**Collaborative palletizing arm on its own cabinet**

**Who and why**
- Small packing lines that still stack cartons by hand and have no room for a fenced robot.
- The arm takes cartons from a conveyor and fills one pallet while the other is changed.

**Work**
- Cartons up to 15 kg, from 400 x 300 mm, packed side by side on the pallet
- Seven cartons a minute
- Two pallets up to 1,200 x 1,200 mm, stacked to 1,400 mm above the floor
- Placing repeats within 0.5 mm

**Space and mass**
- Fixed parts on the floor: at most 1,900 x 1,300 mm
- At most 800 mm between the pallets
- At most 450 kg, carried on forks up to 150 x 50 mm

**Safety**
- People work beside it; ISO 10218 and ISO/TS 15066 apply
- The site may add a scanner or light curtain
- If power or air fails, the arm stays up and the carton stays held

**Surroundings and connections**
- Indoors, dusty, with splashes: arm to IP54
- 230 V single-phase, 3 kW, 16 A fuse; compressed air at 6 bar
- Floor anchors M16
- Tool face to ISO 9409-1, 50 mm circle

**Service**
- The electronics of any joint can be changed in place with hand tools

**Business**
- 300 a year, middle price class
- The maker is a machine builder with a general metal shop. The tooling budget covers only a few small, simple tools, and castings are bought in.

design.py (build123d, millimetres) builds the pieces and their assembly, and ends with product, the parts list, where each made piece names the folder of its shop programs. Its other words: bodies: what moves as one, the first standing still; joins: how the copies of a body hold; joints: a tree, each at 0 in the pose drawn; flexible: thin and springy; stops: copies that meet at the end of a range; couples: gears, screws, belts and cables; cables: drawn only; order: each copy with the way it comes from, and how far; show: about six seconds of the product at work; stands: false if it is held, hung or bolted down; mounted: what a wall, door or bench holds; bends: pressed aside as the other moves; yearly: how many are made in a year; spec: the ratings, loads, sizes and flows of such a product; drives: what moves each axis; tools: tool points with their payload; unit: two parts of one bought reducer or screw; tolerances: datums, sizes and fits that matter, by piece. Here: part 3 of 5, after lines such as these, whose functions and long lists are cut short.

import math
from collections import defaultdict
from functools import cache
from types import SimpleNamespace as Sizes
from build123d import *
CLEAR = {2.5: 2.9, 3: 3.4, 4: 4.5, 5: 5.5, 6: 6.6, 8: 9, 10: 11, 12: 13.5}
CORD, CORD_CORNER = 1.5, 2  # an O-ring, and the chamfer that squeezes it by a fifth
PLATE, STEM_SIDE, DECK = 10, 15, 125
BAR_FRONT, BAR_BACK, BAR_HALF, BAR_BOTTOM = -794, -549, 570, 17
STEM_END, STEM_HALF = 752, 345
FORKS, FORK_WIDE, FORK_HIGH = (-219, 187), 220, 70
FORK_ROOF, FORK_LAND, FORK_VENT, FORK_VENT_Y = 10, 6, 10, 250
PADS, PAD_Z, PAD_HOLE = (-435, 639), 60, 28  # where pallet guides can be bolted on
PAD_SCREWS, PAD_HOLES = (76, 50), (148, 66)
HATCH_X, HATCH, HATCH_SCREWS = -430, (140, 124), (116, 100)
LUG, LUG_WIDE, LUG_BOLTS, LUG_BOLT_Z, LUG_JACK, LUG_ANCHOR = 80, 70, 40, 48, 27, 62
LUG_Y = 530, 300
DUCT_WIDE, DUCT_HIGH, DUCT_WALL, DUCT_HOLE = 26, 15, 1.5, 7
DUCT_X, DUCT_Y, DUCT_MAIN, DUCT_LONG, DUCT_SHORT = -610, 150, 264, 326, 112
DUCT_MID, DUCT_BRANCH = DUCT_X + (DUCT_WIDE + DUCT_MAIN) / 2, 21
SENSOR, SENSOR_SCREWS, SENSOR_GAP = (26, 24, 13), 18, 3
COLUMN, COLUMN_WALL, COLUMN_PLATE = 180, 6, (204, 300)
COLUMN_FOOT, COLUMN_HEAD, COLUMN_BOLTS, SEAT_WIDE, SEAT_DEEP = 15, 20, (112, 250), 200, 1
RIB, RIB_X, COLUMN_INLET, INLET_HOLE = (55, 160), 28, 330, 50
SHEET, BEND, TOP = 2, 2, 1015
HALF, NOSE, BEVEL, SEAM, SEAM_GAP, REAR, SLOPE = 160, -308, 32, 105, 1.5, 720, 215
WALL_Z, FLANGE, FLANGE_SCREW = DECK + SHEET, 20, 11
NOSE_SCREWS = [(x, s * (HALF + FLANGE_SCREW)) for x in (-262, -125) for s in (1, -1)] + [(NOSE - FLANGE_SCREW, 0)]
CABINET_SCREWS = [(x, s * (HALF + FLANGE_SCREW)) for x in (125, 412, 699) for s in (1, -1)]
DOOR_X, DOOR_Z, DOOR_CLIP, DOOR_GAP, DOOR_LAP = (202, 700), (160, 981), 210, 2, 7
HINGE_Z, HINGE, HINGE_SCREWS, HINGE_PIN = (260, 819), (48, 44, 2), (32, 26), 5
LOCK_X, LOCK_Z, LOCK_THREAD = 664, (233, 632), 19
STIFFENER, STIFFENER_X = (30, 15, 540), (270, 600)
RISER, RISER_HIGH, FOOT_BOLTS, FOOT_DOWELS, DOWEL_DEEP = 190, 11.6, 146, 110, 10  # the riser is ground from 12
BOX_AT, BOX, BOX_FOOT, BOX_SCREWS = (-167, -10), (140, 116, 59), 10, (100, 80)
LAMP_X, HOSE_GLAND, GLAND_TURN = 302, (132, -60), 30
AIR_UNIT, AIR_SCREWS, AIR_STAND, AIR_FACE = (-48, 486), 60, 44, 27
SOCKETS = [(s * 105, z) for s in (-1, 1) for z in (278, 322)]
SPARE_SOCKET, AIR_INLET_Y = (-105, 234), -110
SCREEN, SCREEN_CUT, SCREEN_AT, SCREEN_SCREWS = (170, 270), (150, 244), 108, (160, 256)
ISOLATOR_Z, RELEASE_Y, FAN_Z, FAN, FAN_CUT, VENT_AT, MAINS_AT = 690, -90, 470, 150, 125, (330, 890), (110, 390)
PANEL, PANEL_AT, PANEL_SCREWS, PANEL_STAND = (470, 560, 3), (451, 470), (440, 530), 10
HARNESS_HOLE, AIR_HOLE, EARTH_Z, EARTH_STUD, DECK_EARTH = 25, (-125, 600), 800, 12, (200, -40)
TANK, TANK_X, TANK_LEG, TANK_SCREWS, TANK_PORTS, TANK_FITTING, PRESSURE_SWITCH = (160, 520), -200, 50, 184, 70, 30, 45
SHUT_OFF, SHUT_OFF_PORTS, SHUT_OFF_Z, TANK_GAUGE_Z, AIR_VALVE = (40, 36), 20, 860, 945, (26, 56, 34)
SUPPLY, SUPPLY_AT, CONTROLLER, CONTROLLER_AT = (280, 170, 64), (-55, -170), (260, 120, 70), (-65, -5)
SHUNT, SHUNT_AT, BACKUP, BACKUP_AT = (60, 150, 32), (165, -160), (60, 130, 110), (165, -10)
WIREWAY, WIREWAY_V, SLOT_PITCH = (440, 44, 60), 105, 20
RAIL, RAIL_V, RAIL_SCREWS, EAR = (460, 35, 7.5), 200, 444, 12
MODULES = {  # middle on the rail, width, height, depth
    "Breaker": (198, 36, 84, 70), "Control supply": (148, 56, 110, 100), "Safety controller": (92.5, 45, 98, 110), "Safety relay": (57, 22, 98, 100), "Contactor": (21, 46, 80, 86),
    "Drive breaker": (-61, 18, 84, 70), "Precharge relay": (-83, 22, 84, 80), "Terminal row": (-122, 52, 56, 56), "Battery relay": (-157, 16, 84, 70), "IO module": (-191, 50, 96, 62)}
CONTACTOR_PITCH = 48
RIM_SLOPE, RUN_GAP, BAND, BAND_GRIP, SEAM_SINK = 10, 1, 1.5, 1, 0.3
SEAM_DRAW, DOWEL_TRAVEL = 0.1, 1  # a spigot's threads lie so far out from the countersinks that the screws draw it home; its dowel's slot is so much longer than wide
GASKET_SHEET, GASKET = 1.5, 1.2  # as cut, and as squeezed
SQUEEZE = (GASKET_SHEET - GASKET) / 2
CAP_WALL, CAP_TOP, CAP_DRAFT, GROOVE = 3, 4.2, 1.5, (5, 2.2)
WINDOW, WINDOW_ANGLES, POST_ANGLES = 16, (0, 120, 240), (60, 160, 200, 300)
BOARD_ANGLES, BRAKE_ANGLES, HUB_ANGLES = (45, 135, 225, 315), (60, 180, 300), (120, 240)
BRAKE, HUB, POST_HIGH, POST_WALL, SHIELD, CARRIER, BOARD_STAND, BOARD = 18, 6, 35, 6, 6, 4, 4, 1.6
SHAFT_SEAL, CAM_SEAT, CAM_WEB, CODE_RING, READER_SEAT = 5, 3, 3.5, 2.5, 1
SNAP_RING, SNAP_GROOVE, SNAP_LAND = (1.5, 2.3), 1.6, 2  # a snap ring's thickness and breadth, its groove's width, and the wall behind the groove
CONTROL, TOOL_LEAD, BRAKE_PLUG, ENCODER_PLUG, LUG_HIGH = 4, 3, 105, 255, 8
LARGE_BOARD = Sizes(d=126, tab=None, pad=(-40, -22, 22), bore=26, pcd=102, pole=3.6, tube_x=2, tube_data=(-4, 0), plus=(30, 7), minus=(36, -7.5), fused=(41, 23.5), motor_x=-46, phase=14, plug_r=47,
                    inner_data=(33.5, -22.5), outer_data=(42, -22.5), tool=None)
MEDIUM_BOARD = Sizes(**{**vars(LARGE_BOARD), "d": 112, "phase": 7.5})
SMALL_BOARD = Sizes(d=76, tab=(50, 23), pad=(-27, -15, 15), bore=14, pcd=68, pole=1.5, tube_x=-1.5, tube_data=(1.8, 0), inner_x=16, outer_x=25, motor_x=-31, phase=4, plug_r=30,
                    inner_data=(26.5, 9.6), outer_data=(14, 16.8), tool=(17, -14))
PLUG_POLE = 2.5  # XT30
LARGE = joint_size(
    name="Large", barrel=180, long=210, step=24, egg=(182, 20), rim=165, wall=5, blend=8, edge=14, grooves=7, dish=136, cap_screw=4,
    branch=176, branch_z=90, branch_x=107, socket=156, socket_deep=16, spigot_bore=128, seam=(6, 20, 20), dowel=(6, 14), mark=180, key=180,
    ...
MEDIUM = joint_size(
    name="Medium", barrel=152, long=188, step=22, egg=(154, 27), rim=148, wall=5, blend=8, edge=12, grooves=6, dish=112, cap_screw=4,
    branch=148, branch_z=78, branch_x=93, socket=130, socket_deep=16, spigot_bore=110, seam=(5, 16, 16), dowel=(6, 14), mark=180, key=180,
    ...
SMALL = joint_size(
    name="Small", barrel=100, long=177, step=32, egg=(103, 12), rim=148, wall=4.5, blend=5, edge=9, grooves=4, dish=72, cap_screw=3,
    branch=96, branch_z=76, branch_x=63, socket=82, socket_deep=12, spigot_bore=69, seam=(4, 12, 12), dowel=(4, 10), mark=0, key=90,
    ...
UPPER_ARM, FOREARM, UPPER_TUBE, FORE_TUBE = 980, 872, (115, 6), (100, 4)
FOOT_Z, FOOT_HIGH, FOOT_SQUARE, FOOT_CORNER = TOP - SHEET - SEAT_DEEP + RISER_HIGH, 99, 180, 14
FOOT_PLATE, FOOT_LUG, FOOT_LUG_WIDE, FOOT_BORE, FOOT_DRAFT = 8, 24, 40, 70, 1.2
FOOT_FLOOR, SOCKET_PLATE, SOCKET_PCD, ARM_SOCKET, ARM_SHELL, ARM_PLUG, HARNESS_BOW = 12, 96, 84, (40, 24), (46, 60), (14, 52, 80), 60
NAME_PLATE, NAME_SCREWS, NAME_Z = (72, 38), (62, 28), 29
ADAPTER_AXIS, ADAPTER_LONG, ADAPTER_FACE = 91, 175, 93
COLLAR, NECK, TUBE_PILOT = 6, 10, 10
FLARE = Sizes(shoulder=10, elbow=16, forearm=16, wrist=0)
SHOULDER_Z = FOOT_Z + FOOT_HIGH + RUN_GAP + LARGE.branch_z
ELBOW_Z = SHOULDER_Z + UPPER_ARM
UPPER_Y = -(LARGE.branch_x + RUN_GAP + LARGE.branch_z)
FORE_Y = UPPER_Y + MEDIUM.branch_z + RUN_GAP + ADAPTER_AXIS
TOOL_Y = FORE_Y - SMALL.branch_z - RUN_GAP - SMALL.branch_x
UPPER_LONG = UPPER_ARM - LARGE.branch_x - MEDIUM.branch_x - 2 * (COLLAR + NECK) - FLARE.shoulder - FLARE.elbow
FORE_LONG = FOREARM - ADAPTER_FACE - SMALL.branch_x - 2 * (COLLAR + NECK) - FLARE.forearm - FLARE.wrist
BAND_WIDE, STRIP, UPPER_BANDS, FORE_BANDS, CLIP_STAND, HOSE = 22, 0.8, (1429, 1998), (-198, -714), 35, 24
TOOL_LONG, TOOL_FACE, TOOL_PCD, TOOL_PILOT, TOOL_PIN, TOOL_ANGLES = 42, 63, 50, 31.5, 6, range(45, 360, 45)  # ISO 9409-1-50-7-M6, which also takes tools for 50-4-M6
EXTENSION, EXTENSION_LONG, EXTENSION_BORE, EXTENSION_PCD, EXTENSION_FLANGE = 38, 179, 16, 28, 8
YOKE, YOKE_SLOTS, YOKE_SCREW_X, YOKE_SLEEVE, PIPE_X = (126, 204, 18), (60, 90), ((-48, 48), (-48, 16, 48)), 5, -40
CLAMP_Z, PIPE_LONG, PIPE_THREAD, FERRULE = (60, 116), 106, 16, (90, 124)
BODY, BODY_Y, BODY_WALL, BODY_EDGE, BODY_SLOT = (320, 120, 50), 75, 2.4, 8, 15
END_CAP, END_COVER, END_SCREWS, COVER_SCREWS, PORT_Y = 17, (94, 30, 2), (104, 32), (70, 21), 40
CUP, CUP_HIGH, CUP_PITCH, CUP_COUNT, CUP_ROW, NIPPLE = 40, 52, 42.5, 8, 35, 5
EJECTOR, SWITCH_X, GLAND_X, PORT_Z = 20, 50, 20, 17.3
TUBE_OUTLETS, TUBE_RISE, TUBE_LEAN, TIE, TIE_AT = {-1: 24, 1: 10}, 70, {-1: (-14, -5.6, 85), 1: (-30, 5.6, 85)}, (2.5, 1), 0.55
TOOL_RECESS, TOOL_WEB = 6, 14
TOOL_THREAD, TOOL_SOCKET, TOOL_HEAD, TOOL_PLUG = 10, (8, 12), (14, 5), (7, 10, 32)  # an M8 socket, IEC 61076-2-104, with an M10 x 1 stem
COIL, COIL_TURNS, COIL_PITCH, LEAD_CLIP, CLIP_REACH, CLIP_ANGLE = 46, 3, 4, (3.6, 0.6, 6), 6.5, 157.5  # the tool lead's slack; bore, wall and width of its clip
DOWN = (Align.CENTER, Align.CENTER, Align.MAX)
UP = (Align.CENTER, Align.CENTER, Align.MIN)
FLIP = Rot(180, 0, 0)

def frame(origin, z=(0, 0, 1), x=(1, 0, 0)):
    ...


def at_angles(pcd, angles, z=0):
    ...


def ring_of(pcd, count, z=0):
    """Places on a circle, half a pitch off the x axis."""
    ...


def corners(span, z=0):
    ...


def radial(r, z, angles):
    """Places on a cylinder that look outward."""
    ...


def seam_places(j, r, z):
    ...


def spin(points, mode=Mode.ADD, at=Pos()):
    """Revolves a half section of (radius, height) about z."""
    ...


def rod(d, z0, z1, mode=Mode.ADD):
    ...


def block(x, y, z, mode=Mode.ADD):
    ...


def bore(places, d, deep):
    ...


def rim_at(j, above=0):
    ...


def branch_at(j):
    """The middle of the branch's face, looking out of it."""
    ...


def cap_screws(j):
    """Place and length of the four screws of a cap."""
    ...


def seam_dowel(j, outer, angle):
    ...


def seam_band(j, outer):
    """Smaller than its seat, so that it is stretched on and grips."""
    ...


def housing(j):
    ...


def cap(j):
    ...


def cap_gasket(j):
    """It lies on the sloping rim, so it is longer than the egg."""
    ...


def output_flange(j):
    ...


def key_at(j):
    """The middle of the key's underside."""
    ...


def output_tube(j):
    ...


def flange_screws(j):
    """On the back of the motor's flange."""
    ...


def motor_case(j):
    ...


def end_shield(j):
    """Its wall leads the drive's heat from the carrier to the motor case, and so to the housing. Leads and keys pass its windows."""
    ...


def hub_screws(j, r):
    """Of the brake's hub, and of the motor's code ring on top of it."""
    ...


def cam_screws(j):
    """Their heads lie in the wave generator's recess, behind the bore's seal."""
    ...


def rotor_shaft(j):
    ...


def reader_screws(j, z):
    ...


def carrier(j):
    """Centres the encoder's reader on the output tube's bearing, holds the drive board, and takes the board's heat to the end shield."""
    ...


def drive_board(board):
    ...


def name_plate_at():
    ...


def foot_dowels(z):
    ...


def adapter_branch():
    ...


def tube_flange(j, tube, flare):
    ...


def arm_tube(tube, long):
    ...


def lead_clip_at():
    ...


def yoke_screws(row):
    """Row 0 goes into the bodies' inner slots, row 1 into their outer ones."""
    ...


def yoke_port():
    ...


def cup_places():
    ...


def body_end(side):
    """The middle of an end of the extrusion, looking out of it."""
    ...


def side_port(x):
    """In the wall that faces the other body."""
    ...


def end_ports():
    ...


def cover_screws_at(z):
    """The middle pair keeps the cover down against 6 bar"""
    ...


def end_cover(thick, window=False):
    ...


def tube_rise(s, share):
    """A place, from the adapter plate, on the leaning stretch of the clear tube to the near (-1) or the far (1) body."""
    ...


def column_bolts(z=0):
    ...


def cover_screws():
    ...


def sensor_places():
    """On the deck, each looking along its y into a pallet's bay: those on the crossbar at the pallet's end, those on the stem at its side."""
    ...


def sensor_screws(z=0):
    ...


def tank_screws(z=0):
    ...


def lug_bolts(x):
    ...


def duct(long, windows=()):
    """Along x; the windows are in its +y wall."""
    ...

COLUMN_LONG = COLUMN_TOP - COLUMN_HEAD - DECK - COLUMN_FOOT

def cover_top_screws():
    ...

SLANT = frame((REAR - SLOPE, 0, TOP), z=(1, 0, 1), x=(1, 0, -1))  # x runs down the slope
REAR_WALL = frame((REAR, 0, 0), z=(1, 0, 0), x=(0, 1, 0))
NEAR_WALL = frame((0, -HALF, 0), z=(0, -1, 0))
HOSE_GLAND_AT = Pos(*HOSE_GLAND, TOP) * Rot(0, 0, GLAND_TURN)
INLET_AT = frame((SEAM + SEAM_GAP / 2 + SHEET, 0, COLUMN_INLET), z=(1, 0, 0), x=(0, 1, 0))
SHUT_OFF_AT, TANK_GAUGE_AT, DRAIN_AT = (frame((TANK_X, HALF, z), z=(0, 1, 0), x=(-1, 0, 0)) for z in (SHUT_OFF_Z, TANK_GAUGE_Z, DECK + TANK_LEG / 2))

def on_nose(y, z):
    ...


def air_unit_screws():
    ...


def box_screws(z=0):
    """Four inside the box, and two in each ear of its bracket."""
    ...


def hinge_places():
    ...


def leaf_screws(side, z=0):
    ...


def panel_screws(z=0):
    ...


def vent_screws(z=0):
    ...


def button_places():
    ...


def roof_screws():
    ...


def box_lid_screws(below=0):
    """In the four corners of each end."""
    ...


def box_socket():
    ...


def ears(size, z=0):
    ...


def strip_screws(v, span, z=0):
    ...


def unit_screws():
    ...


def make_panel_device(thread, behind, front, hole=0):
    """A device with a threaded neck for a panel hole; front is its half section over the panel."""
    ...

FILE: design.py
def make_vent(deep):
    with BuildPart() as part:
        Box(FAN, FAN, 6, align=UP)
        Box(FAN_CUT - 1, FAN_CUT - 1, deep, align=DOWN)
        with Locations((0, 0, 6)), GridLocations(0, 12, 1, 9):
            Box(FAN_CUT - 15, 6, deep + 6, align=DOWN, mode=Mode.SUBTRACT)
        bore(vent_screws(6), CLEAR[4], 6)
    return part.part


AIR_BOWLS = (-27, 27)  # regulator and lubricator, along the wall; the unit's z looks out of the wall, its y is up


def bowl_axis(x):
    return frame((x, 0, AIR_STAND), z=(0, 1, 0))


KNOB_AT, GAUGE_AT = bowl_axis(AIR_BOWLS[0]) * Pos(0, 0, 24), Pos(AIR_BOWLS[0], 12, AIR_STAND + AIR_FACE)


def make_air_unit():
    with BuildPart() as part:
        for x, low in zip(AIR_BOWLS, (-118, -108)):
            block((x - 25, x + 25), (-25, 24), (AIR_STAND - 24, AIR_STAND + 24))
            block((x - 19, x + 19), (-25, 20), (AIR_STAND + 24, AIR_STAND + AIR_FACE))
            spin([(0, low), (4, low), (4, low + 12), (21, low + 12, 9), (21, -25), (0, -25)], at=bowl_axis(x))
            for side in (-11, 11):
                block((x + side - 2, x + side + 2), (low + 28, -34), (AIR_STAND + 14, AIR_STAND + 24), Mode.SUBTRACT)
                block((x + 1.5 * side, x + 2 * side), (low + 28, -34), (AIR_STAND - 11, AIR_STAND - 6), Mode.SUBTRACT)
        spin([(0, 24), (10, 24), (10, 42, 4), (0, 42)], at=bowl_axis(AIR_BOWLS[1]))
        block((-4, 4), (-20, 20), (2, AIR_STAND + 20))
        block((-AIR_SCREWS / 2 - 8, AIR_SCREWS / 2 + 8), (-20, 45), (0, 2))
        with Locations(frame((0, 0, AIR_STAND), z=(1, 0, 0), x=(0, 1, 0))):
            rod(13, -76, 0)
            rod(16, 0, AIR_UNIT[0] - AIR_INLET_Y + 9)
        with Locations((AIR_UNIT[0] - AIR_INLET_Y, 0)):
            rod(8, AIR_STAND - 22, AIR_STAND)  # the outlet elbow's stem, which plugs into the bulkhead
        bore([Pos(s * AIR_SCREWS / 2, 36, 2) for s in (1, -1)], CLEAR[4], 2)
        bore([KNOB_AT, GAUGE_AT], 10, 7)
    return part.part


def make_air_knob():
    with BuildPart() as part:
        spin([(0, -6), (5, -6), (5, 0), (19, 0), (19, 12), (16, 14), (15, 58, 2), (0, 58)])
    return part.part


def make_air_gauge():
    with BuildPart() as part:
        spin([(0, -6), (5, -6), (5, 0), (7, 0), (7, 4), (20, 4, 3), (20, 20, 1), (18, 20), (18, 19), (0, 19)])
    return part.part


def tank_ports(z=0):
    """Inlet, outlet, pressure switch, and the gauge's line."""
    return at_angles(TANK_PORTS, (135, 315, 225, 45), TANK_LEG + TANK[1] + z)


def make_air_tank():
    """With its stand and its fittings; the drain's elbow is at its lowest point. It is drawn solid"""
    inlet, outlet, switch, gauge = tank_ports()
    with BuildPart() as part:
        rod(TANK[0], TANK_LEG, TANK_LEG + TANK[1])
        fillet(part.edges().filter_by(GeomType.CIRCLE), TANK[0] / 5)
        block((-36, 36), (-TANK_SCREWS / 2 - 10, TANK_SCREWS / 2 + 10), (0, 3))
        for s in (1, -1):
            block((s * 33, s * 36), (-30, 30), (0, TANK_LEG))
        bore(tank_screws(3), CLEAR[6], 3)
        with Locations(inlet, gauge):
            rod(16, 0, TANK_FITTING)
        block((-9, 9), (-9, 9), (TANK_LEG / 2 - 9, TANK_LEG))
        with Locations(*radial(0, TANK_LEG / 2, [90])):
            rod(16, 0, TANK_FITTING)
        bore([outlet], 12, 10)
        bore([switch], 10, 10)
    return part.part


def make_shut_off_valve():
    """Turned off, it shuts the supply and lets tank and hose blow down through its silencer. Its knob takes a padlock"""
    with BuildPart() as part:
        add(make_panel_device(*SHUT_OFF, [(27, 0), (27, 6, 1), (21, 6), (21, 14)]))
        block((-5, 5), (-24, 24), (14, 32))
        bore([frame((5, 15, 23), z=(1, 0, 0), x=(0, 1, 0))], 8, 10)
    return part.part


def make_air_valve():
    """On the tank's outlet, with its coil toward +x. Shut, it vents the hose"""
    side, high, coil = AIR_VALVE
    with BuildPart() as part:
        add(make_panel_device(12, 8, [(8, 0), (8, high)]))
        block((-side / 2, side / 2), (-side / 2, side / 2), (6, high - 14))
        block((0, coil), (-10, 10), (14, high - 20))
    return part.part


def make_drain_cock():
    with BuildPart() as part:
        add(make_panel_device(16, 14, [(10.5, 0), (10.5, 28, 1), (5, 28), (5, 38)], 6))
        block((-3, 3), (9, 16), (11, 17))
        block((-5, 24), (16, 20), (10, 18))
    return part.part


def make_earth_stud():
    with BuildPart() as part:
        rod(12, 0, 1)
        rod(6, 1, EARTH_STUD)
    return part.part


def make_grommet():
    r, wall = HARNESS_HOLE / 2, SHEET
    with BuildPart() as part:
        spin([(r - 3, -1.5), (r + 0.2, -1.5), (r + 0.7, 0), (r, 0), (r, wall), (r + 3, wall), (r + 3, wall + 2, 1), (r - 3, wall + 2)])
    return part.part


# ---------------------------------------------------------------- pieces that share a shape
def make_main_duct():
    return duct(DUCT_MAIN, (-DUCT_BRANCH, DUCT_BRANCH))


def make_long_duct():
    return duct(DUCT_LONG, [s * (DUCT_LONG - DUCT_WIDE) / 2 for s in (1, -1)])


def make_short_duct():
    return duct(DUCT_SHORT)


def make_upper_arm_tube():
    return arm_tube(UPPER_TUBE, UPPER_LONG)


def make_forearm_tube():
    return arm_tube(FORE_TUBE, FORE_LONG)


def make_shoulder_flange():
    return tube_flange(LARGE, UPPER_TUBE, FLARE.shoulder)


def make_elbow_flange():
    return tube_flange(MEDIUM, UPPER_TUBE, FLARE.elbow)


def make_forearm_flange():
    return tube_flange(MEDIUM, FORE_TUBE, FLARE.forearm)


def make_wrist_flange():
    return tube_flange(SMALL, FORE_TUBE, FLARE.wrist)


def make_adapter_band():
    return seam_band(MEDIUM, MEDIUM.barrel)


def make_inlet_gasket():
    return end_cover(GASKET_SHEET)


def make_inlet_cover():
    return end_cover(END_COVER[2])


def make_outlet_felt():
    return end_cover(GASKET_SHEET)


def make_outlet_cover():
    return end_cover(END_COVER[2], window=True)


def make_large_drive_board():
    return drive_board(LARGE_BOARD)


def make_medium_drive_board():
    return drive_board(MEDIUM_BOARD)


def make_small_drive_board():
    return drive_board(SMALL_BOARD)


def make_large_housing():
    return housing(LARGE)


def make_large_cap():
    return cap(LARGE)


def make_large_cap_gasket():
    return cap_gasket(LARGE)


def make_large_band():
    return seam_band(LARGE, LARGE.branch)


def make_large_output_flange():
    return output_flange(LARGE)


def make_large_motor_case():
    return motor_case(LARGE)


def make_large_end_shield():
    return end_shield(LARGE)


def make_large_carrier():
    return carrier(LARGE)


def make_large_output_tube():
    return output_tube(LARGE)


def make_large_rotor_shaft():
    return rotor_shaft(LARGE)


def make_medium_housing():
    return housing(MEDIUM)


def make_medium_cap():
    return cap(MEDIUM)


def make_medium_cap_gasket():
    return cap_gasket(MEDIUM)


def make_medium_band():
    return seam_band(MEDIUM, MEDIUM.branch)


def make_medium_output_flange():
    return output_flange(MEDIUM)


def make_medium_motor_case():
    return motor_case(MEDIUM)


def make_medium_end_shield():
    return end_shield(MEDIUM)


def make_medium_carrier():
    return carrier(MEDIUM)


def make_medium_output_tube():
    return output_tube(MEDIUM)


def make_medium_rotor_shaft():
    return rotor_shaft(MEDIUM)


def make_small_housing():
    return housing(SMALL)


def make_small_cap():
    return cap(SMALL)


def make_small_cap_gasket():
    return cap_gasket(SMALL)


def make_small_band():
    return seam_band(SMALL, SMALL.branch)


def make_small_output_flange():
    return output_flange(SMALL)


def make_small_motor_case():
    return motor_case(SMALL)


def make_small_end_shield():
    return end_shield(SMALL)


def make_small_carrier():
    return carrier(SMALL)


def make_small_output_tube():
    return output_tube(SMALL)


def make_small_rotor_shaft():
    return rotor_shaft(SMALL)


# ---------------------------------------------------------------- where the copies stand, and the order in which they go in
PLACES, BODIES, JOINS = defaultdict(list), defaultdict(list, base=[]), []
X, Y, Z = Vector(1, 0, 0), Vector(0, 1, 0), Vector(0, 0, 1)


def place(piece, at, body="base"):
    PLACES[piece].append(at)
    name = f"{piece}-{len(PLACES[piece])}"
    BODIES[body].append(name)
    return name


def join(how, first, *others):
    JOINS.extend([first, other, how] for other in others)


def way(at):
    return Plane(at).z_dir


def point(at, *xyz):
    return [round(v, 3) for v in (at * Pos(*xyz)).position] if xyz else [round(v, 3) for v in at.position]


def put(copies, side=None, travel=30, **more):
    step = {"put": [copies] if isinstance(copies, str) else list(copies), **more}
    return {**step, "from": [round(v, 5) for v in side], "travel": travel} if side is not None else step


def group(name, steps, side=None, travel=30):
    return [{"group": name, "steps": steps}, put("@" + name, side, travel)]


def fasten(piece, places, body="base", travel=None):
    """Screws, nuts and the like that come in along their own z; those that look the same way go in one step."""
    sides = defaultdict(list)
    for at in places:
        sides[tuple(round(v, 5) + 0.0 for v in way(at))].append(place(piece, at, body))
    return [put(names, side, travel or float(piece.split(",")[0].rpartition("x")[2]) + 2) for side, names in sides.items()]


LOCKED = ", thread lock"


def cap_screw(d, long):
    return f"Cap screw M{d}x{long}"


def with_nuts(sheet, places, side=None, travel=30, d=4, body="base"):
    """A sheet that gets its self-clinching nuts first; the places lie on its far face and look away from it."""
    nuts = fasten(f"Clinch nut M{d}", places, body, 5)
    join("press", sheet, *[name for step in nuts for name in step["put"]])
    return group(sheet.lower()[:-2] + " with nuts", [put(sheet), *nuts], side, travel)


def behind(places, thick=SHEET):
    return [at * Pos(0, 0, -thick) * FLIP for at in places]


def panel_device(piece, at, nut, deep, body="base"):
    """It goes in from outside, and its nut from behind the sheet."""
    return [put(place(piece, at, body), way(at), deep + 2), *fasten(nut, behind([at]), body, deep + 2)]


def lay_earth_lug(at, body):
    return [*fasten("Earth lug", [at], body, 14), *fasten("Spring washer M6", [at * Pos(0, 0, 2)], body, 14)]


def lay_base():
    across = lambda x: frame((x, 0, 0), z=(1, 0, 0), x=(0, 1, 0))
    along = lambda y: frame((0, y, 0), z=(0, -1, 0))
    deck, bar = place("Deck", Pos(0, 0, DECK)), place("Crossbar deck", Pos(0, 0, DECK - PLATE))
    hatch_frame = place("Hatch frame", Pos(HATCH_X, 0, DECK - 2 * PLATE))
    back = place("Crossbar back", across(BAR_BACK - PLATE))
    walls = [place("Cross wall", across(x + side)) for x in FORKS for side in (-FORK_WIDE / 2 - PLATE, FORK_WIDE / 2)] + [place("End wall", across(STEM_END - PLATE))]
    sides = [place("Stem side", along(y)) for y in (STEM_SIDE - STEM_HALF, STEM_HALF)]
    roofs = [place("Fork roof", Pos(x, 0, FORK_HIGH + FORK_LAND)) for x in FORKS]
    front = place("Crossbar front", across(BAR_FRONT))
    ends = [place("Crossbar end", along(y)) for y in (PLATE - BAR_HALF, BAR_HALF)]
    guard = place("Guard", Pos(0, 0, DECK) * across(STEM_END - PLATE))
    join("weld", deck, bar, hatch_frame, *walls, *sides, guard)  # MAG
    join("weld", bar, back, front, *ends)
    for side in sides:
        join("weld", side, back, *walls)
    for roof, pair in zip(roofs, (walls[:2], walls[2:4])):
        join("weld", roof, *sides, *pair)  # a fillet of 5 all round, from below
    for end in ends:
        join("weld", end, front, back)
    steps = [put(deck), put(bar, -X), put(hatch_frame, -Z), put([back, *walls], -Z), put(sides, -Z), put(roofs, -Z, DECK), put(front, -Z), put(ends, -Z), put(guard, Z)]
    for x in PADS:
        for s in (-1, 1):
            pad = frame((x, s * (STEM_HALF - STEM_SIDE - PLATE), PAD_Z), z=(0, s, 0))
            steps += [put(place("Backing plate", pad), -Z, 110), *fasten("Button screw M8x25", [pad * at for at in corners(PAD_SCREWS, PLATE + STEM_SIDE)]),
                      *fasten("Button screw M8x10", [pad * at for at in corners(PAD_HOLES, PLATE + STEM_SIDE)])]
    for x, y, turn in ((BAR_FRONT, LUG_Y[0], 180), (STEM_END, LUG_Y[1], 0)):
        for s in (-1, 1):
            lug = Pos(x, s * y) * Rot(0, 0, turn)
            steps += [put(place("Anchor lug", lug), X * math.copysign(1, x)), *fasten("Bolt M10x20", [lug * at for at in lug_bolts(PLATE)]),
                      *fasten("Nut M10", [lug * Pos(LUG_JACK, 0, PLATE)], travel=15), *fasten("Bolt M10x50", [lug * Pos(LUG_JACK, 0, 50)])]
    hatch = Pos(HATCH_X, 0, DECK - PLATE)
    steps += [put(place("Hatch", hatch), Z), *fasten("Sunk screw M5x20", [hatch * at for at in corners(HATCH_SCREWS, PLATE)])]
    for s in (-1, 1):
        ducts = [place("Main duct", Pos(DUCT_MID, s * DUCT_Y, DECK) * Rot(0, 0, 90 - s * 90)),
                 place("Long duct", Pos(DUCT_X, s * (DUCT_Y + (DUCT_LONG - DUCT_WIDE) / 2), DECK) * Rot(0, 0, -90)),
                 place("Short duct", Pos(DUCT_MID + DUCT_BRANCH, s * (DUCT_Y + (DUCT_WIDE + DUCT_SHORT) / 2), DECK) * Rot(0, 0, 90))]
        join("glue", deck, *ducts[::2])  # acrylic foam tape
        join("glue", bar, ducts[1])
        steps += [put(name, Z) for name in ducts]
    sensors = [Pos(0, 0, DECK) * at for at in sensor_places()]
    steps += [put([place("Pallet sensor", at) for at in sensors], Z), *fasten(cap_screw(3, 16), [at * s for at in sensors for s in sensor_screws(SENSOR[2] - 3)])]
    steps += [*lay_earth_lug(Pos(*DECK_EARTH, DECK), "base"), *fasten(cap_screw(6, 12), [Pos(*DECK_EARTH, DECK + 2.5)])]
    return group("base frame", steps)


def lay_column():
    low = DECK + COLUMN_FOOT
    foot, tube, head = place("Column foot", Pos(0, 0, DECK)), place("Column tube", Pos(0, 0, low)), place("Column head", Pos(0, 0, low + COLUMN_LONG))
    ribs = [place("Column rib", frame((a * RIB_X - s * PLATE / 2, s * COLUMN / 2, low), z=(s, 0, 0), x=(0, s, 0))) for s in (-1, 1) for a in (-1, 1)]
    join("weld", tube, foot, head, *ribs)  # MAG fillets
    join("weld", foot, *ribs)
    return [*group("column", [put(foot), put(tube, Z), put(ribs[:2], -Y), put(ribs[2:], Y), put(head, Z)], Z),
            *[put([place(cap_screw(10, 25) + LOCKED, at) for at in column_bolts(low) if at.position.Y * s > 0], path=[[0, 0, 35], [0, s * 250, 0]]) for s in (-1, 1)]]


FAR_WALL = frame((0, HALF - SHEET, 0), z=(0, -1, 0))
PANEL_FACE = frame((PANEL_AT[0], HALF - PANEL_STAND - PANEL[2], PANEL_AT[1]), z=(0, -1, 0))
CONTACTORS = [MODULES["Contactor"][0] - k * CONTACTOR_PITCH for k in (0, 1)]


EARTH_STUDS = [("base", frame((SEAM + SEAM_GAP / 2 + SHEET, -60, EARTH_Z), z=(1, 0, 0), x=(0, 1, 0))),
               ("door", NEAR_WALL * Pos(STIFFENER_X[0], EARTH_Z - 50, -2 * SHEET) * FLIP * Rot(0, 0, -90))]  # on a stiffener, so that the weld does not mark the door


def lay_earth(sheet, body, at):
    stud = place("Earth stud", at, body)
    join("weld", sheet, stud)  # stud welding
    return [put(stud, way(at)), *lay_earth_lug(at * Pos(0, 0, 1), body), *fasten("Nut M6", [at * Pos(0, 0, 3.5)], body, 12)]


def lay_mounting_plate():
    steps = with_nuts(place("Mounting plate", PANEL_FACE * Pos(0, 0, -PANEL[2])), behind([PANEL_FACE * at for at in unit_screws()], PANEL[2]))
    for name, size, at in (("Drive supply", SUPPLY, SUPPLY_AT), ("Controller", CONTROLLER, CONTROLLER_AT), ("Braking shunt", SHUNT, SHUNT_AT), ("Backup supply", BACKUP, BACKUP_AT)):
        steps += [put(place(name, PANEL_FACE * Pos(*at)), -Y), *fasten("Button screw M4x8", [PANEL_FACE * Pos(*at) * ear for ear in ears(size, 2)])]
    rail = place("Rail", PANEL_FACE * Pos(0, RAIL_V))
    steps += [put([rail, place("Wireway", PANEL_FACE * Pos(0, WIREWAY_V))], -Y),
              *fasten("Button screw M4x8", [PANEL_FACE * at for at in strip_screws(RAIL_V, RAIL_SCREWS, 1) + strip_screws(WIREWAY_V, WIREWAY[0] - 40, 2)])]
    modules = [place(name, PANEL_FACE * Pos(u, RAIL_V)) for name, size in MODULES.items() for u in (CONTACTORS if name == "Contactor" else size[:1])]
    join("snap", rail, *modules)
    return [*group("mounting plate", steps + [put(modules, -Y)], -Y, 330), *fasten("Button screw M5x10", [PANEL_FACE * at for at in panel_screws()])]


def hinge_nuts(side):
    return behind([NEAR_WALL * at * screw for at in hinge_places() for screw in leaf_screws(side)])


def lay_cabinet():
    foot, far, roof = place("Cabinet foot", Pos(0, 0, DECK)), place("Far wall", FAR_WALL), place("Cabinet roof", Pos())
    partition = place("Partition", frame((SEAM + SEAM_GAP / 2, 0, 0), z=(1, 0, 0), x=(0, 1, 0)))
    near, packer, stop = (place(name, NEAR_WALL * Pos(0, 0, -k * SHEET)) for k, name in enumerate(("Door wall", "Door packer", "Door stop")))
    seal = place("Door seal", NEAR_WALL * Pos(0, 0, -SHEET / 2))
    posts = [place("Standoff M5x10", FAR_WALL * Pos(*PANEL_AT) * at) for at in panel_screws(-SHEET)]
    join("weld", foot, far, roof, partition, near)  # TIG, ground flush outside
    join("weld", roof, far, partition, near)
    join("weld", partition, far, near)
    join("weld", packer, near, stop)  # stitches along their outer edges
    join("glue", stop, seal)  # its adhesive face
    join("press", far, *posts)
    steps = [put(foot), *with_nuts(far, [FAR_WALL * Pos(*VENT_AT) * at for at in vent_screws()], Z), *with_nuts(partition, behind([INLET_AT * at for at in ring_of(SOCKET_PCD, 4)]), -Y),
             *with_nuts(roof, behind(roof_screws()), -Y), *group("door wall", [*with_nuts(near, hinge_nuts(-1)), put(packer, Y), put(stop, Y)], -Y), put(posts, Y, 12)]
    steps += [*lay_earth(partition, *EARTH_STUDS[0]), put(seal, -Y, 10), *lay_mounting_plate()]
    gland = HOSE_GLAND_AT
    steps += [put(place("Hose gland", gland), Z, 14), put(place("Panel nut M22", *behind([gland])), path=[[0, 0, -14], [100, 0, 0], [0, 0, -TOP]])]
    lamp = [place("Lamp", Pos(LAMP_X, 0, TOP)), place("Lamp dome", Pos(LAMP_X, 0, TOP))]
    steps += [put(lamp, Z, 22), *fasten("Panel nut M22", [Pos(LAMP_X, 0, TOP - SHEET) * FLIP], travel=22)]
    for name, at in zip(("Start button", "Pause button", "Reset button", "Emergency stop button"), button_places()):
        steps += panel_device(name, at, "Panel nut M22", 40)
    steps += panel_device("Isolator", REAR_WALL * Pos(0, ISOLATOR_Z), "Panel nut M22", 45) + panel_device("Mains gland", REAR_WALL * Pos(*MAINS_AT), "Panel nut M22", 12)
    steps += panel_device("Brake release switch", REAR_WALL * Pos(RELEASE_Y, ISOLATOR_Z), "Panel nut M22", 40)
    for name, at, screws, deep in (("Touch screen", SLANT * Pos(SCREEN_AT, 0), corners(SCREEN_SCREWS, 6), 34), ("Filter fan", REAR_WALL * Pos(0, FAN_Z), vent_screws(6), 50),
                                   ("Outlet filter", FAR_WALL * Pos(*VENT_AT, -SHEET) * FLIP, vent_screws(6), 14)):
        steps += [put(place(name, at), way(at), deep + 2), *fasten("Button screw M4x10", [at * s for s in screws])]
    grommets = [place("Grommet", frame((SEAM + SEAM_GAP / 2, y, z), z=(1, 0, 0), x=(0, 1, 0))) for y, z in (AIR_HOLE, (-AIR_HOLE[0], AIR_HOLE[1]))]
    join("snap", partition, *grommets)
    steps += [put(grommets, X, 10)]
    return [*group("cabinet", steps, Z, 900), *fasten("Button screw M5x10", [Pos(x, y, WALL_Z) for x, y in CABINET_SCREWS])]


def lay_door():
    """It is hung when the arm is plugged in: its cams are hooked behind the stop, and its hinges screwed on."""
    door = place("Door", NEAR_WALL, "door")
    bars = [place("Door stiffener", NEAR_WALL * Pos(x, 500, -SHEET), "door") for x in STIFFENER_X]
    join("weld", door, *bars)  # spot welds
    steps = [*with_nuts(door, hinge_nuts(1), body="door"), put(bars, Y), *lay_earth(bars[0], *EARTH_STUDS[1])]
    for name, z in zip(("lower lock", "upper lock"), LOCK_Z):
        at = NEAR_WALL * Pos(LOCK_X, z)
        steps += [put([place("Lock body", at, "door"), place("Lock barrel", at, name)], -Y, 20), *fasten("Panel nut M19", [at * Pos(0, 0, -SHEET) * FLIP], "door", 18),
                  put(place("Lock cam", at, name), Y), *fasten("Button screw M4x6" + LOCKED, [at * Pos(0, 0, -17.1) * FLIP], name)]
    swing = {"at": point(NEAR_WALL, DOOR_X[1] - DOOR_LAP, 0, -3 * SHEET), "axis": [0, 0, 1], "angle": 1}
    steps = [{"group": "door", "steps": steps}, put("@door", turn=swing, path=[[-15, 0, 0], [0, -40, 0]])]
    for hinge in hinge_places():
        at = NEAR_WALL * hinge
        steps += [put([place("Hinge pin leaf", at), place("Hinge eye leaf", at, "door")], -Y)]
        steps += fasten("Button screw M4x6", [at * s for s in leaf_screws(-1, HINGE[2])]) + fasten("Button screw M4x6", [at * s for s in leaf_screws(1, HINGE[2])], "door")
    return steps


def lay_inlet():
    """The arm's harness is let down the column, and its socket drawn into the cabinet."""
    socket = [put(place("Socket plate", INLET_AT)), put(place("Arm socket", INLET_AT), -X), *fasten("Panel nut M40", [INLET_AT * Pos(0, 0, SHEET)], travel=25)]
    by_door = [[200, 0, 0], [0, -250, 0]]
    return [{"group": "arm socket", "steps": socket}, put("@arm socket", path=by_door), *fasten("Button screw M4x8", [INLET_AT * at for at in ring_of(SOCKET_PCD, 4, SHEET)]),
            put(place("Arm plug", ARM_PLUG_AT), path=by_door)]


TANK_AT = Pos(TANK_X, 0, DECK)
AIR_VALVE_AT = TANK_AT * tank_ports()[1]


def lay_nose():
    air = [put(place("Air tank", TANK_AT), Z), *fasten(cap_screw(6, 12), [TANK_AT * at for at in tank_screws(3)]), *fasten("Air valve", [AIR_VALVE_AT], travel=10), *fasten("Pressure switch", [TANK_AT * tank_ports()[2]], travel=10)]
    foot, cover, lid = place("Nose foot", Pos(0, 0, DECK)), place("Nose cover", Pos()), place("Nose lid", Pos(0, 0, TOP - SHEET))
    join("weld", cover, foot, lid)  # TIG, ground flush outside
    steps = [put(foot), *with_nuts(cover, behind(air_unit_screws()), Z), *with_nuts(lid, behind(box_screws(TOP)), Z)]
    for at in SOCKETS:
        steps += panel_device("Sensor socket", on_nose(*at), "Panel nut M12", 14)
    steps += panel_device("Spare socket", on_nose(*SPARE_SOCKET), "Panel nut M12", 14) + panel_device("Air bulkhead", on_nose(AIR_INLET_Y, AIR_UNIT[1]), "Panel nut M16", 14)
    steps += panel_device("Shut-off valve", SHUT_OFF_AT, "Panel nut M40", SHUT_OFF[1]) + panel_device("Tank gauge", TANK_GAUGE_AT, "Panel nut M16", 14) + panel_device("Drain cock", DRAIN_AT, "Panel nut M16", 14)
    steps += [put(place("Air unit", on_nose(*AIR_UNIT)), -X), *fasten("Button screw M4x6", [at * Pos(0, 0, 2) for at in air_unit_screws()]),
              *fasten("Air knob", [on_nose(*AIR_UNIT) * KNOB_AT], travel=8), *fasten("Air gauge", [on_nose(*AIR_UNIT) * GAUGE_AT], travel=8)]
    box = Pos(*BOX_AT, TOP + BOX_FOOT + SHEET)
    tray, grommets = place("Box tray", box), [place("Grommet", at) for at in (Pos(*BOX_AT, TOP - SHEET), box)]
    join("snap", lid, grommets[0])
    join("snap", tray, grommets[1])
    steps += [put([grommets[0], *(place("Box foot", at) for at in box_screws(TOP))], Z), put(place("Box bracket", box * Pos(0, 0, -SHEET)), Z), *fasten("Button screw M4x20", box_screws(TOP + BOX_FOOT + SHEET)[4:]),
              *group("junction box", [put(tray), put(grommets[1], Z), *panel_device("Box socket", box * box_socket(), "Panel nut M22", 14)], Z), *fasten("Button screw M4x20", box_screws(TOP + BOX_FOOT + 2 * SHEET)[:4]),
              *with_nuts(place("Box lid", box), behind([box * at for at in box_lid_screws(SHEET)]), Z, 60, d=3), *fasten("Button screw M3x6", [box * at for at in box_lid_screws()])]
    steps = [*air, *group("nose", steps, Z, 900), *fasten("Button screw M5x10", [Pos(x, y, WALL_Z) for x, y in NOSE_SCREWS])]
    steps += [put(place("Column cover", Rot(0, 0, turn)), side, 80) for turn, side in ((0, -Y), (180, Y))]
    return steps + fasten("Button screw M5x10", [Pos(x, y, WALL_Z) for x, y in cover_screws()] + [Pos(0, 0, TOP) * at for at in cover_top_screws()])


# name, size, the housing's place, the body of the housing, the body of the output, the gear, and the rotor's turns for one of the output
AXES = [
    Sizes(name="base turn", j=LARGE, at=frame((0, 0, SHOULDER_Z - LARGE.branch_z), z=(0, 0, 1), x=(0, -1, 0)), housing="shoulder", output="base", gear="Base", ratio=-120),
    Sizes(name="shoulder", j=LARGE, at=frame((0, UPPER_Y + LARGE.branch_z, SHOULDER_Z), z=(0, -1, 0), x=(0, 0, 1)), housing="upper arm", output="shoulder", gear="Large", ratio=-160),
    Sizes(name="elbow", j=MEDIUM, at=frame((0, UPPER_Y + MEDIUM.branch_z, ELBOW_Z), z=(0, -1, 0), x=(0, 0, -1)), housing="upper arm", output="forearm", gear="Medium", ratio=121),
    Sizes(name="wrist pitch", j=SMALL, at=frame((-FOREARM, FORE_Y - SMALL.branch_z, ELBOW_Z), z=(0, 1, 0), x=(1, 0, 0)), housing="forearm", output="wrist", gear="Small", ratio=101),
    Sizes(name="tool turn", j=SMALL, at=frame((-FOREARM, TOOL_Y, ELBOW_Z - SMALL.branch_z), z=(0, 0, 1), x=(0, 1, 0)), housing="wrist", output="tool", gear="Small", ratio=101)]


def own(axis, piece, body, z=0):
    return place(f"{axis.j.name} {piece}", axis.at * Pos(0, 0, z), body)


def locked_screws(axis, size, places, body):
    return fasten(cap_screw(*size[:2]) + LOCKED, [axis.at * at for at in places], body)


def from_front(places):
    return [at * FLIP for at in places]

def lay_motor(axis):
    """Case, spindle, rotor, stator, end shield, brake and the motor's code ring. The front bearing, between two shoulders and two snap rings, takes the gear's thrust both ways."""
    j, up, case, rotor_body = axis.j, way(axis.at), axis.housing, axis.name + " rotor"
    shaft, axis.rotor = own(axis, "rotor shaft", rotor_body), own(axis, "rotor", rotor_body, j.stack_z)
    front = [own(axis, "front bearing inner", rotor_body, j.front_z), own(axis, "front bearing outer", case, j.front_z)]
    rear = [own(axis, "rear bearing inner", rotor_body, j.rear_z), own(axis, "rear bearing outer", case, j.rear_z)]
    rings = [own(axis, "shaft snap ring", rotor_body, j.front_z - SNAP_RING[0]), own(axis, "case snap ring", case, j.wall_z)]
    join("glue", shaft, axis.rotor)  # retaining compound
    join("press", shaft, front[0], rear[0])  # for the rear one the shaft stands on its nose
    join("snap", shaft, rings[0])
    nose = j.wall_z - j.shaft_z + 3
    spindle = [put(shaft), put(front, -up, nose), put(rings[0], -up, nose)]
    shell, axis.stator = own(axis, "motor case", case), own(axis, "stator", case)
    seal = place(f"{j.name} shaft seal", axis.at * Pos(0, 0, j.nose_z + SHAFT_SEAL) * FLIP, case)
    bush = place(f"{j.name} lead bush", axis.at * radial(j.stator / 2, j.lead_z, [180])[0], case)
    join("glue", shell, bush, axis.stator, front[1])  # a press fit would let go in the warm aluminium
    join("press", shell, seal)
    join("snap", shell, rings[1])
    set_screws = [axis.at * at for at in hub_screws(j, j.rear[0] / 2 + 3.5)]
    return [put(shell), *group(axis.name + " spindle", spindle, up, j.case_top - j.shaft_z + 5), put(rings[1], up, 95), put(axis.rotor, up, 85), put(rear, up, 45),
            put(axis.stator, up, 90), put(bush, up, 15), put(own(axis, "wave spring", case, j.rear_z + j.rear[2]), up, 40),
            put(own(axis, "end shield", case), up, 45), *locked_screws(axis, (3, 12), at_angles(j.post_pcd, WINDOW_ANGLES, j.shield_top), case),
            put([own(axis, "brake", case, j.shield_top), own(axis, "brake disc", rotor_body, j.shield_top)], up, 40),
            *locked_screws(axis, (3, 25), at_angles(j.brake_pcd, BRAKE_ANGLES, j.brake_top), case), put(own(axis, "motor code ring", rotor_body, j.brake_top + HUB), up, 15),
            *fasten("Set screw M3x5" + LOCKED, set_screws, rotor_body, j.case / 2), put(seal, -up, nose)]


def lay_cam(axis):
    """The seal in the wave generator keeps the gear's grease out of the rotor's bore."""
    j, up, body = axis.j, way(axis.at), axis.name + " rotor"
    axis.cam, seal = place(axis.gear + " wave generator", axis.at, body), place(f"{j.name} bore seal", axis.at * Pos(0, 0, j.cam_z + j.bore_seal[2]) * FLIP, body)
    join("press", axis.cam, seal)
    return [put(axis.cam, -up, j.cam_top + 5), *locked_screws(axis, j.cam_screw, cam_screws(j), body), put(seal, -up, 20)]


def lay_hat_gear(axis):
    """All goes in from the front. The motor's leads are folded up along its case, and pass the ledge beside it."""
    j, up, case, out = axis.j, way(axis.at), axis.housing, axis.output
    axis.driven, seal = place(axis.gear + " circular spline", axis.at, out), own(axis, "output seal", case, 1)
    join("press", axis.shell, seal)
    return [*group(axis.name + " motor", lay_motor(axis), -up, j.carrier_z + 5), put([axis.driven, place(axis.gear + " flexspline", axis.at, case)], -up, j.gear_top + 5),
            *locked_screws(axis, j.ring, from_front(ring_of(j.ring_pcd, j.ring[2], j.race_z)), case), *lay_cam(axis), put(seal, -up, 12),
            put(own(axis, "output flange", out), -up, 15), *locked_screws(axis, j.out, from_front(ring_of(j.out_pcd, j.out[2], j.web_z)), out)]


def lay_cup_gear(axis):
    """The output goes in from the front with its bearing, and its retainer is screwed home. The motor goes in from the cap's side."""
    j, up, case, out = axis.j, way(axis.at), axis.housing, axis.output
    axis.driven, retainer, seal = place(axis.gear + " flexspline", axis.at, out), place("Bearing retainer", axis.at, case), own(axis, "output seal", case, 0.5)
    join("press", retainer, seal)
    output = [put(own(axis, "output flange", out)), *group(axis.name + " retainer", [put(retainer), put(seal, up, 10)], up, 35),
              put([place("Roller bearing inner", axis.at, out), place("Roller bearing outer", axis.at, case)], up), put(place("Bearing nut", axis.at, out), up, 10),
              put(axis.driven, up, 35), *locked_screws(axis, j.out, ring_of(j.out_pcd, j.out[2], j.out_z + j.boss[2]), out)]
    return [put(place(axis.gear + " circular spline", axis.at, case), -up, j.gear_top + 10), *locked_screws(axis, j.ring, from_front(ring_of(j.ring_pcd, j.ring[2], j.spline_z)), case),
            *group(axis.name + " output", output, -up, j.gear_top + 5), *group(axis.name + " motor", lay_motor(axis) + lay_cam(axis), up, j.long - j.cam_z),
            *locked_screws(axis, j.flange_screw, flange_screws(j), case)]


def lay_joint(axis, side, travel):
    """Builds one joint aside, up to its drive board."""
    j, at, up, case, out = axis.j, axis.at, way(axis.at), axis.housing, axis.output
    axis.shell = own(axis, "housing", case)
    steps = [put(axis.shell), *(lay_hat_gear if j.hat else lay_cup_gear)(axis)]
    tube, ring = own(axis, "output tube", out), own(axis, "output code ring", out, j.ring_z)
    join("glue", tube, ring)  # against the shoulder; the two come out as one
    steps += [*group(axis.name + " output tube", [put(tube), put(ring, up, 15)], up, j.long - j.tube_z), put(place("Key 2x2x6", at * key_at(j), out), -up, 25),
              *fasten(f"Tube nut M{j.steady[0]}" + LOCKED, from_front([at * Pos(0, 0, j.web_z)]), out, 20)]
    plate_name, posts = own(axis, "carrier", case), [place("Standoff M3x8", at * p, case) for p in at_angles(j.board.pcd, BOARD_ANGLES, j.carrier_z)]
    steady = [own(axis, "tube bearing " + half, body, j.carrier_z + READER_SEAT) for half, body in (("inner", out), ("outer", case))]
    join("press", plate_name, *posts)
    top = [put(plate_name), put(posts, -up, 10), put(steady, -up, 10), put(own(axis, "encoder reader", case, j.carrier_z + READER_SEAT), -up, 10),
           *locked_screws(axis, (3, 6), from_front(reader_screws(j, j.carrier_z + READER_SEAT - 3)), case)]
    pad = place("Small thermal pad" if j is SMALL else "Large thermal pad", at * Pos(0, 0, j.carrier_z + CARRIER), case)
    join("glue", plate_name, pad)  # its adhesive face
    steps += [*group(axis.name + " carrier", top, up, 60), *fasten("Button screw M3x10" + LOCKED, [at * p for p in at_angles(j.post_pcd, POST_ANGLES, j.carrier_z + CARRIER)], case),
              put([pad, own(axis, "harness sleeve", case)], up, 40), put(own(axis, "drive board", case, j.board_z), up, 40),
              *locked_screws(axis, (3, 6), at_angles(j.board.pcd, BOARD_ANGLES, j.board_z + BOARD), case)]
    return group(axis.name + " joint", steps, side, travel)


BANDS = []


def lay_seam(link, j, holder, face, key, outer, body, band=None):
    """An O-ring, the next link's steps, and the dowel and radial screws of holder's socket, whose face looks along face's z."""
    ring = place(f"O-ring {j.socket - 2 * CORD:g}x{CORD}", face * Pos(0, 0, 0.4 * CORD - j.socket_deep), body)
    if band:  # a closed band, which waits on the link and is pulled over the screws last
        BANDS.append(put(place(band, face * Pos(0, 0, -j.socket_deep), body), in_place="opened"))
    sunk = outer / 2 - (BAND if band else 0) - SEAM_SINK
    dowel = fasten("Pull dowel {}x{}".format(*j.dowel), [face * seam_dowel(j, 2 * sunk, key)], body)
    join("press", holder, *dowel[0]["put"])
    return [put(ring, link[-1]["from"]), *link, *dowel, *fasten(f"Sunk screw M{j.seam[0]}x{j.seam[1]}" + LOCKED, [face * at for at in seam_places(j, sunk + SEAM_DRAW / 2, SEAM_DRAW - j.socket_deep / 2)], body)]


def lay_tube(link, flanges, faces, flares, body, side):
    """A tube welded between two flanges, which sit in the two faces."""
    ends = [place(piece, at, body) for piece, at in zip(flanges, faces)]
    butts = [at * Pos(0, 0, COLLAR + flare + NECK) for at, flare in zip(faces, flares)]
    tube, welds = place(link + " tube", butts[0], body), [place(link + " weld", at, body) for at in butts]
    join("weld", tube, *ends, *welds)  # TIG, the root run fused into the pilot; dressed flush and tested by dye
    return group(link.lower() + " tube", [put(ends[0]), put(tube, way(faces[0])), put(ends[1], way(faces[0])), put(welds, in_place="poured")], side)


def lay_arm():
    one, two, three, four, five = AXES
    branch = lambda axis: axis.at * branch_at(axis.j)
    into = lambda axis, link, body: lay_seam(link, axis.j, axis.shell, branch(axis), axis.j.key, axis.j.branch, body, axis.j.name + " band")
    foot = Pos(0, 0, FOOT_Z)
    pins = [place("Dowel 8x32", at) for at in foot_dowels(FOOT_Z - RISER_HIGH - DOWEL_DEEP)]
    join("press", "Column head-1", *pins)
    steps = [put(pins, Z), put(place("Riser plate", Pos(0, 0, FOOT_Z - RISER_HIGH)), Z), put(place("Foot", foot), Z),
             *fasten("Washer M12", corners((FOOT_BOLTS, FOOT_BOLTS), FOOT_Z + FOOT_LUG), travel=10), *fasten(cap_screw(12, 55), corners((FOOT_BOLTS, FOOT_BOLTS), FOOT_Z + FOOT_LUG + 2.5)),
             put(place("Name plate", foot * name_plate_at()), way(name_plate_at())), *fasten("Button screw M3x6", [foot * name_plate_at() * at for at in corners(NAME_SCREWS, 1)])]
    steps += lay_seam(lay_joint(one, Z, 30), LARGE, "Foot-1", foot * Pos(0, 0, FOOT_HIGH), LARGE.mark - 90, LARGE.branch, "base", "Large band")
    steps += into(one, lay_joint(two, -Y, 30), "shoulder")
    steps += into(two, lay_tube("Upper arm", ("Shoulder flange", "Elbow flange"), (branch(two), branch(three)), (FLARE.shoulder, FLARE.elbow), "upper arm", Z), "upper arm")
    steps += into(three, lay_joint(three, Z, 30), "upper arm")
    adapter = place("Elbow adapter", ADAPTER_AT, "forearm")
    steps += lay_seam([put(adapter, Y)], MEDIUM, adapter, ADAPTER_AT, MEDIUM.mark + 90, MEDIUM.barrel, "forearm", "Adapter band")
    tube = lay_tube("Forearm", ("Forearm flange", "Wrist flange"), (ADAPTER_AT * adapter_branch(), branch(four)), (FLARE.forearm, FLARE.wrist), "forearm", -X)
    steps += lay_seam(tube, MEDIUM, adapter, ADAPTER_AT * adapter_branch(), MEDIUM.key, MEDIUM.branch, "forearm", "Medium band")
    steps += into(four, lay_joint(four, -X, 30), "forearm")
    steps += into(five, lay_joint(five, -Y, 30), "wrist")
    flange = place("Tool flange", TOOL_AT, "tool")
    clip = TOOL_AT * lead_clip_at()
    wired = [put(flange), put(place("Tool socket", TOOL_SOCKET_AT, "tool"), Z), *fasten("Panel nut M10", [TOOL_SOCKET_AT], "tool", 15),
             put(place("Lead clip", clip, "tool"), Z), *fasten("Button screw M3x6" + LOCKED, [clip * Pos(0, 0, 2 * LEAD_CLIP[1])], "tool")]
    steps += lay_seam(group("tool flange", wired, -Z), SMALL, flange, TOOL_AT, SMALL.mark + 90, SMALL.branch, "tool")
    for axis in AXES:
        j, at, up = axis.j, axis.at, way(axis.at)
        steps += [put(place(f"{j.name} cap gasket", at * rim_at(j, -SQUEEZE), axis.housing), up, 70), put(place(f"{j.name} cap", at, axis.housing), up, 70)]
        for screw, long in cap_screws(j):
            steps += fasten(cap_screw(j.cap_screw, long), [at * screw], axis.housing)
    for piece, tube, d, body, places in (("Upper arm", "Upper arm tube-1", UPPER_TUBE[0], "upper arm", UPPER_CLIPS), ("Forearm", "Forearm tube-1", FORE_TUBE[0], "forearm", FORE_CLIPS)):
        for at in places:
            middle = at * Pos(-d / 2 - CLIP_STAND, 0, 0)
            band, saddle = place(piece + " hose band", middle * Pos(0, 0, -BAND_WIDE / 2), body), place(piece + " saddle", middle, body)
            join("clamp", tube, band)
            steps += [put(band, in_place="opened"), put(saddle, Plane(at).x_dir), put(place("Hose clip", at, body), Plane(at).x_dir, 12)]
    return steps + BANDS


ADAPTER_AT = frame((0, FORE_Y - ADAPTER_AXIS, ELBOW_Z), z=(0, -1, 0), x=(-1, 0, 0))
UPPER_CLIPS = [Pos(UPPER_TUBE[0] / 2 + CLIP_STAND, UPPER_Y, z) for z in UPPER_BANDS]
FORE_CLIPS = [frame((x, FORE_Y, ELBOW_Z + FORE_TUBE[0] / 2 + CLIP_STAND), z=(-1, 0, 0), x=(0, 0, 1)) for x in FORE_BANDS]
TOOL_AT = Pos(-FOREARM, TOOL_Y, ELBOW_Z - SMALL.branch_z - RUN_GAP)
FACE_AT = TOOL_AT * Pos(0, 0, -TOOL_LONG)
YOKE_AT = FACE_AT * Pos(0, 0, -EXTENSION_LONG)
ARM_PLUG_AT = INLET_AT * Pos(0, 0, ARM_SOCKET[1] - ARM_PLUG[0])
TOOL_SOCKET_AT = FACE_AT * Pos(0, 0, TOOL_RECESS) * FLIP
TOOL_PLUG_AT = TOOL_SOCKET_AT * Pos(0, 0, TOOL_SOCKET[1] - TOOL_PLUG[0])
BODY_AT = [YOKE_AT * Pos(0, s * BODY_Y, -YOKE[2] - BODY[2]) * Rot(0, 0, 90 + s * 90) for s in (-1, 1)]  # the switches face each other


def end_cap_at(s, side):
    return YOKE_AT * Pos(0, s * BODY_Y, -YOKE[2] - BODY[2]) * body_end(side) * Pos(0, 0, GASKET)


def lay_gripper():
    on = lambda piece, at: place(piece, at, "tool")
    screws = lambda piece, places, travel=None: fasten(piece, places, "tool", travel)
    pin, extension = on("Dowel 6x14", FACE_AT * at_angles(TOOL_PCD, [0], -6)[0]), on("Extension", FACE_AT)
    join("press", "Tool flange-1", pin)
    steps = [put(pin, -Z, 12), put(on("Tool plug", TOOL_PLUG_AT), -Z, 10), put(extension, -Z, 45), *screws(cap_screw(6, 20) + LOCKED, [FACE_AT * at * FLIP for at in at_angles(TOOL_PCD, TOOL_ANGLES, -EXTENSION_FLANGE)])]
    pipe = on("Stand pipe", YOKE_AT * Pos(PIPE_X, 0))
    steps += group("adapter", [put(on("Adapter plate", YOKE_AT)), put(pipe, Z, 10), put(on("Hose ferrule", YOKE_AT * Pos(PIPE_X, 0)), Z, 20), *screws("Twin elbow", [YOKE_AT * yoke_port()], 10)], -Z, 140)
    steps += screws(cap_screw(5, 25) + LOCKED, [YOKE_AT * at * FLIP for at in ring_of(EXTENSION_PCD, 4, -YOKE[2])])
    for s, at in zip((-1, 1), BODY_AT):
        near, far = ([p for p in yoke_screws(row) if p.position.Y * s > 0] for row in (0, 1))
        nuts = [put([on("Slot nut", YOKE_AT * p * Pos(0, 0, -YOKE[2] - 2.4)) for p in near + far if p.position.X * side > 0], X * side, BODY[0] / 2) for side in (1, -1)]
        inner = [put(on("Gripper body", at)), *nuts, *screws("Vacuum switch", [at * side_port(SWITCH_X)], 6), *screws("Lead gland", [at * side_port(GLAND_X)], 6)]
        for side, kind, layer in ((-1, "Inlet", "gasket"), (1, "Outlet", "felt")):
            end = end_cap_at(s, side)
            if side > 0:
                inner += [put(on("Ejector", frame(point(at, 0, 0, BODY[2] / 2), z=(1, 0, 0), x=(0, 0, -1))), X, BODY[0] + 15)]
            inner += [put(on("End gasket", end * Pos(0, 0, -GASKET - SQUEEZE)), X * side), put(on(kind + " cap", end), X * side),
                      *screws(cap_screw(4, 25) + LOCKED, [end * p for p in corners(END_SCREWS, END_CAP - 3)]),
                      put(on(f"{kind} {layer}", end * Pos(0, 0, END_CAP - SQUEEZE)), X * side), put(on(kind + " cover", end * Pos(0, 0, END_CAP + GASKET)), X * side),
                      *screws("Button screw M3x10" + LOCKED, [end * p for p in cover_screws_at(END_CAP + GASKET + END_COVER[2])])]
        for port in (end_cap_at(s, -1) * p for p in end_ports()):
            inner += screws("Push fitting" if abs(port.position.Y - TOOL_Y) < BODY_Y else "Port plug", [port], 10)
        seats = [at * p for p in cup_places()]
        nipples, cups = [on("Cup nipple", p) for p in seats], [on("Suction cup", p * Pos(0, 0, NIPPLE)) for p in seats]
        for pair in zip(nipples, cups):
            join("press", *pair)
        steps += [*group(f"gripper body {s + 3 >> 1}", inner + [put(nipples, -Z, 8), put(cups, -Z, 14)], -Z), *screws(cap_screw(5, 25) + LOCKED, [YOKE_AT * p for p in near]),
                  *screws("Screw sleeve", [YOKE_AT * p for p in far], 10), *screws(cap_screw(5, 30) + LOCKED, [YOKE_AT * p * Pos(0, 0, YOKE_SLEEVE) for p in far])]
    for z in CLAMP_Z:
        clamp = [on("Clamp liner", YOKE_AT * Pos(0, 0, z)), on("Clamp band", YOKE_AT * Pos(0, 0, z))]
        join("clamp", extension, clamp[0])
        steps += [put(clamp, in_place="opened")]  # its halves and their screw are drawn as one band
    first, second = tube_rise(-1, TIE_AT), tube_rise(1, TIE_AT)
    return steps + [put(on("Tube tie", YOKE_AT * frame((first + second) / 2, x=second - first)), in_place="tied")]


# Weldments are machined and coated before anything is screwed on, and cables are threaded as the links go together. The steps leave both out
ORDER = lay_base() + lay_column() + lay_cabinet() + lay_nose() + lay_arm() + lay_inlet() + lay_door() + lay_gripper()


# ---------------------------------------------------------------- cables and hoses
def cable(d, finish, corners, bend=None):
    """Straight runs between corners, each (body, place), with the bends as wide as fit."""
    bodies, p = [body for body, _ in corners], [Vector(at) for _, at in corners]
    ways = [(b - a).normalized() for a, b in zip(p, p[1:])]
    turns = [0, *(math.tan(math.radians(a.get_angle(b)) / 2) for a, b in zip(ways, ways[1:])), 0]
    through = [(bodies[0], p[0], ways[0])]
    for k in range(1, len(p) - 1):
        back = turns[k] * min(bend or 4 * d, *((p[k] - p[n]).length / (turns[k] + turns[n] + 1e-9) for n in (k - 1, k + 1)))
        through += [(bodies[k], p[k] - ways[k - 1] * back, ways[k - 1]), (bodies[k], p[k] + ways[k] * back, ways[k])]
    through.append((bodies[-1], p[-1], ways[-1]))
    kept = [now for now, after in zip(through, through[1:]) if (now[1] - after[1]).length > 0.8] + through[-1:]
    return {"d": d, "finish": finish, "through": [[body, [round(v, 2) for v in at], [round(v, 4) for v in along]] for body, at, along in kept]}


def on(body, at, *points):
    return [(body, point(at, *p)) for p in points]


def fixed(*points):
    return on("base", Pos(), *points)


def onto_board(axis, d, start, plug):
    """Up from start, over, and down into a plug of the drive board"""
    j = axis.j
    top = j.long - CAP_TOP - d / 2 - 1.5
    return on(axis.housing, axis.at, (*start, top), (*plug, top), (*plug, j.board_z + BOARD))


def onto_lug(axis, d, start, stud):
    """Up from start, and over into a ring lug that lies flat on a screw terminal of the drive board"""
    z = axis.j.board_z + BOARD + LUG_HIGH + d / 2
    return on(axis.housing, axis.at, (*start, z), (*stud, z))


def onto_pole(axis, d, start, lane, onward, outer):
    """The 48 V core is lane 1, the 0 V core lane -1. A thinner core that goes onward is fused on the board."""
    board = axis.j.board
    if board is SMALL_BOARD:
        return onto_board(axis, d, start, (board.outer_x if outer else board.inner_x, lane * PLUG_POLE))
    if onward and board is MEDIUM_BOARD:
        return onto_board(axis, d, start, (board.fused[0], board.fused[1] - lane * PLUG_POLE))
    return onto_lug(axis, d, start, board.minus if lane < 0 else board.fused if onward else board.plus)
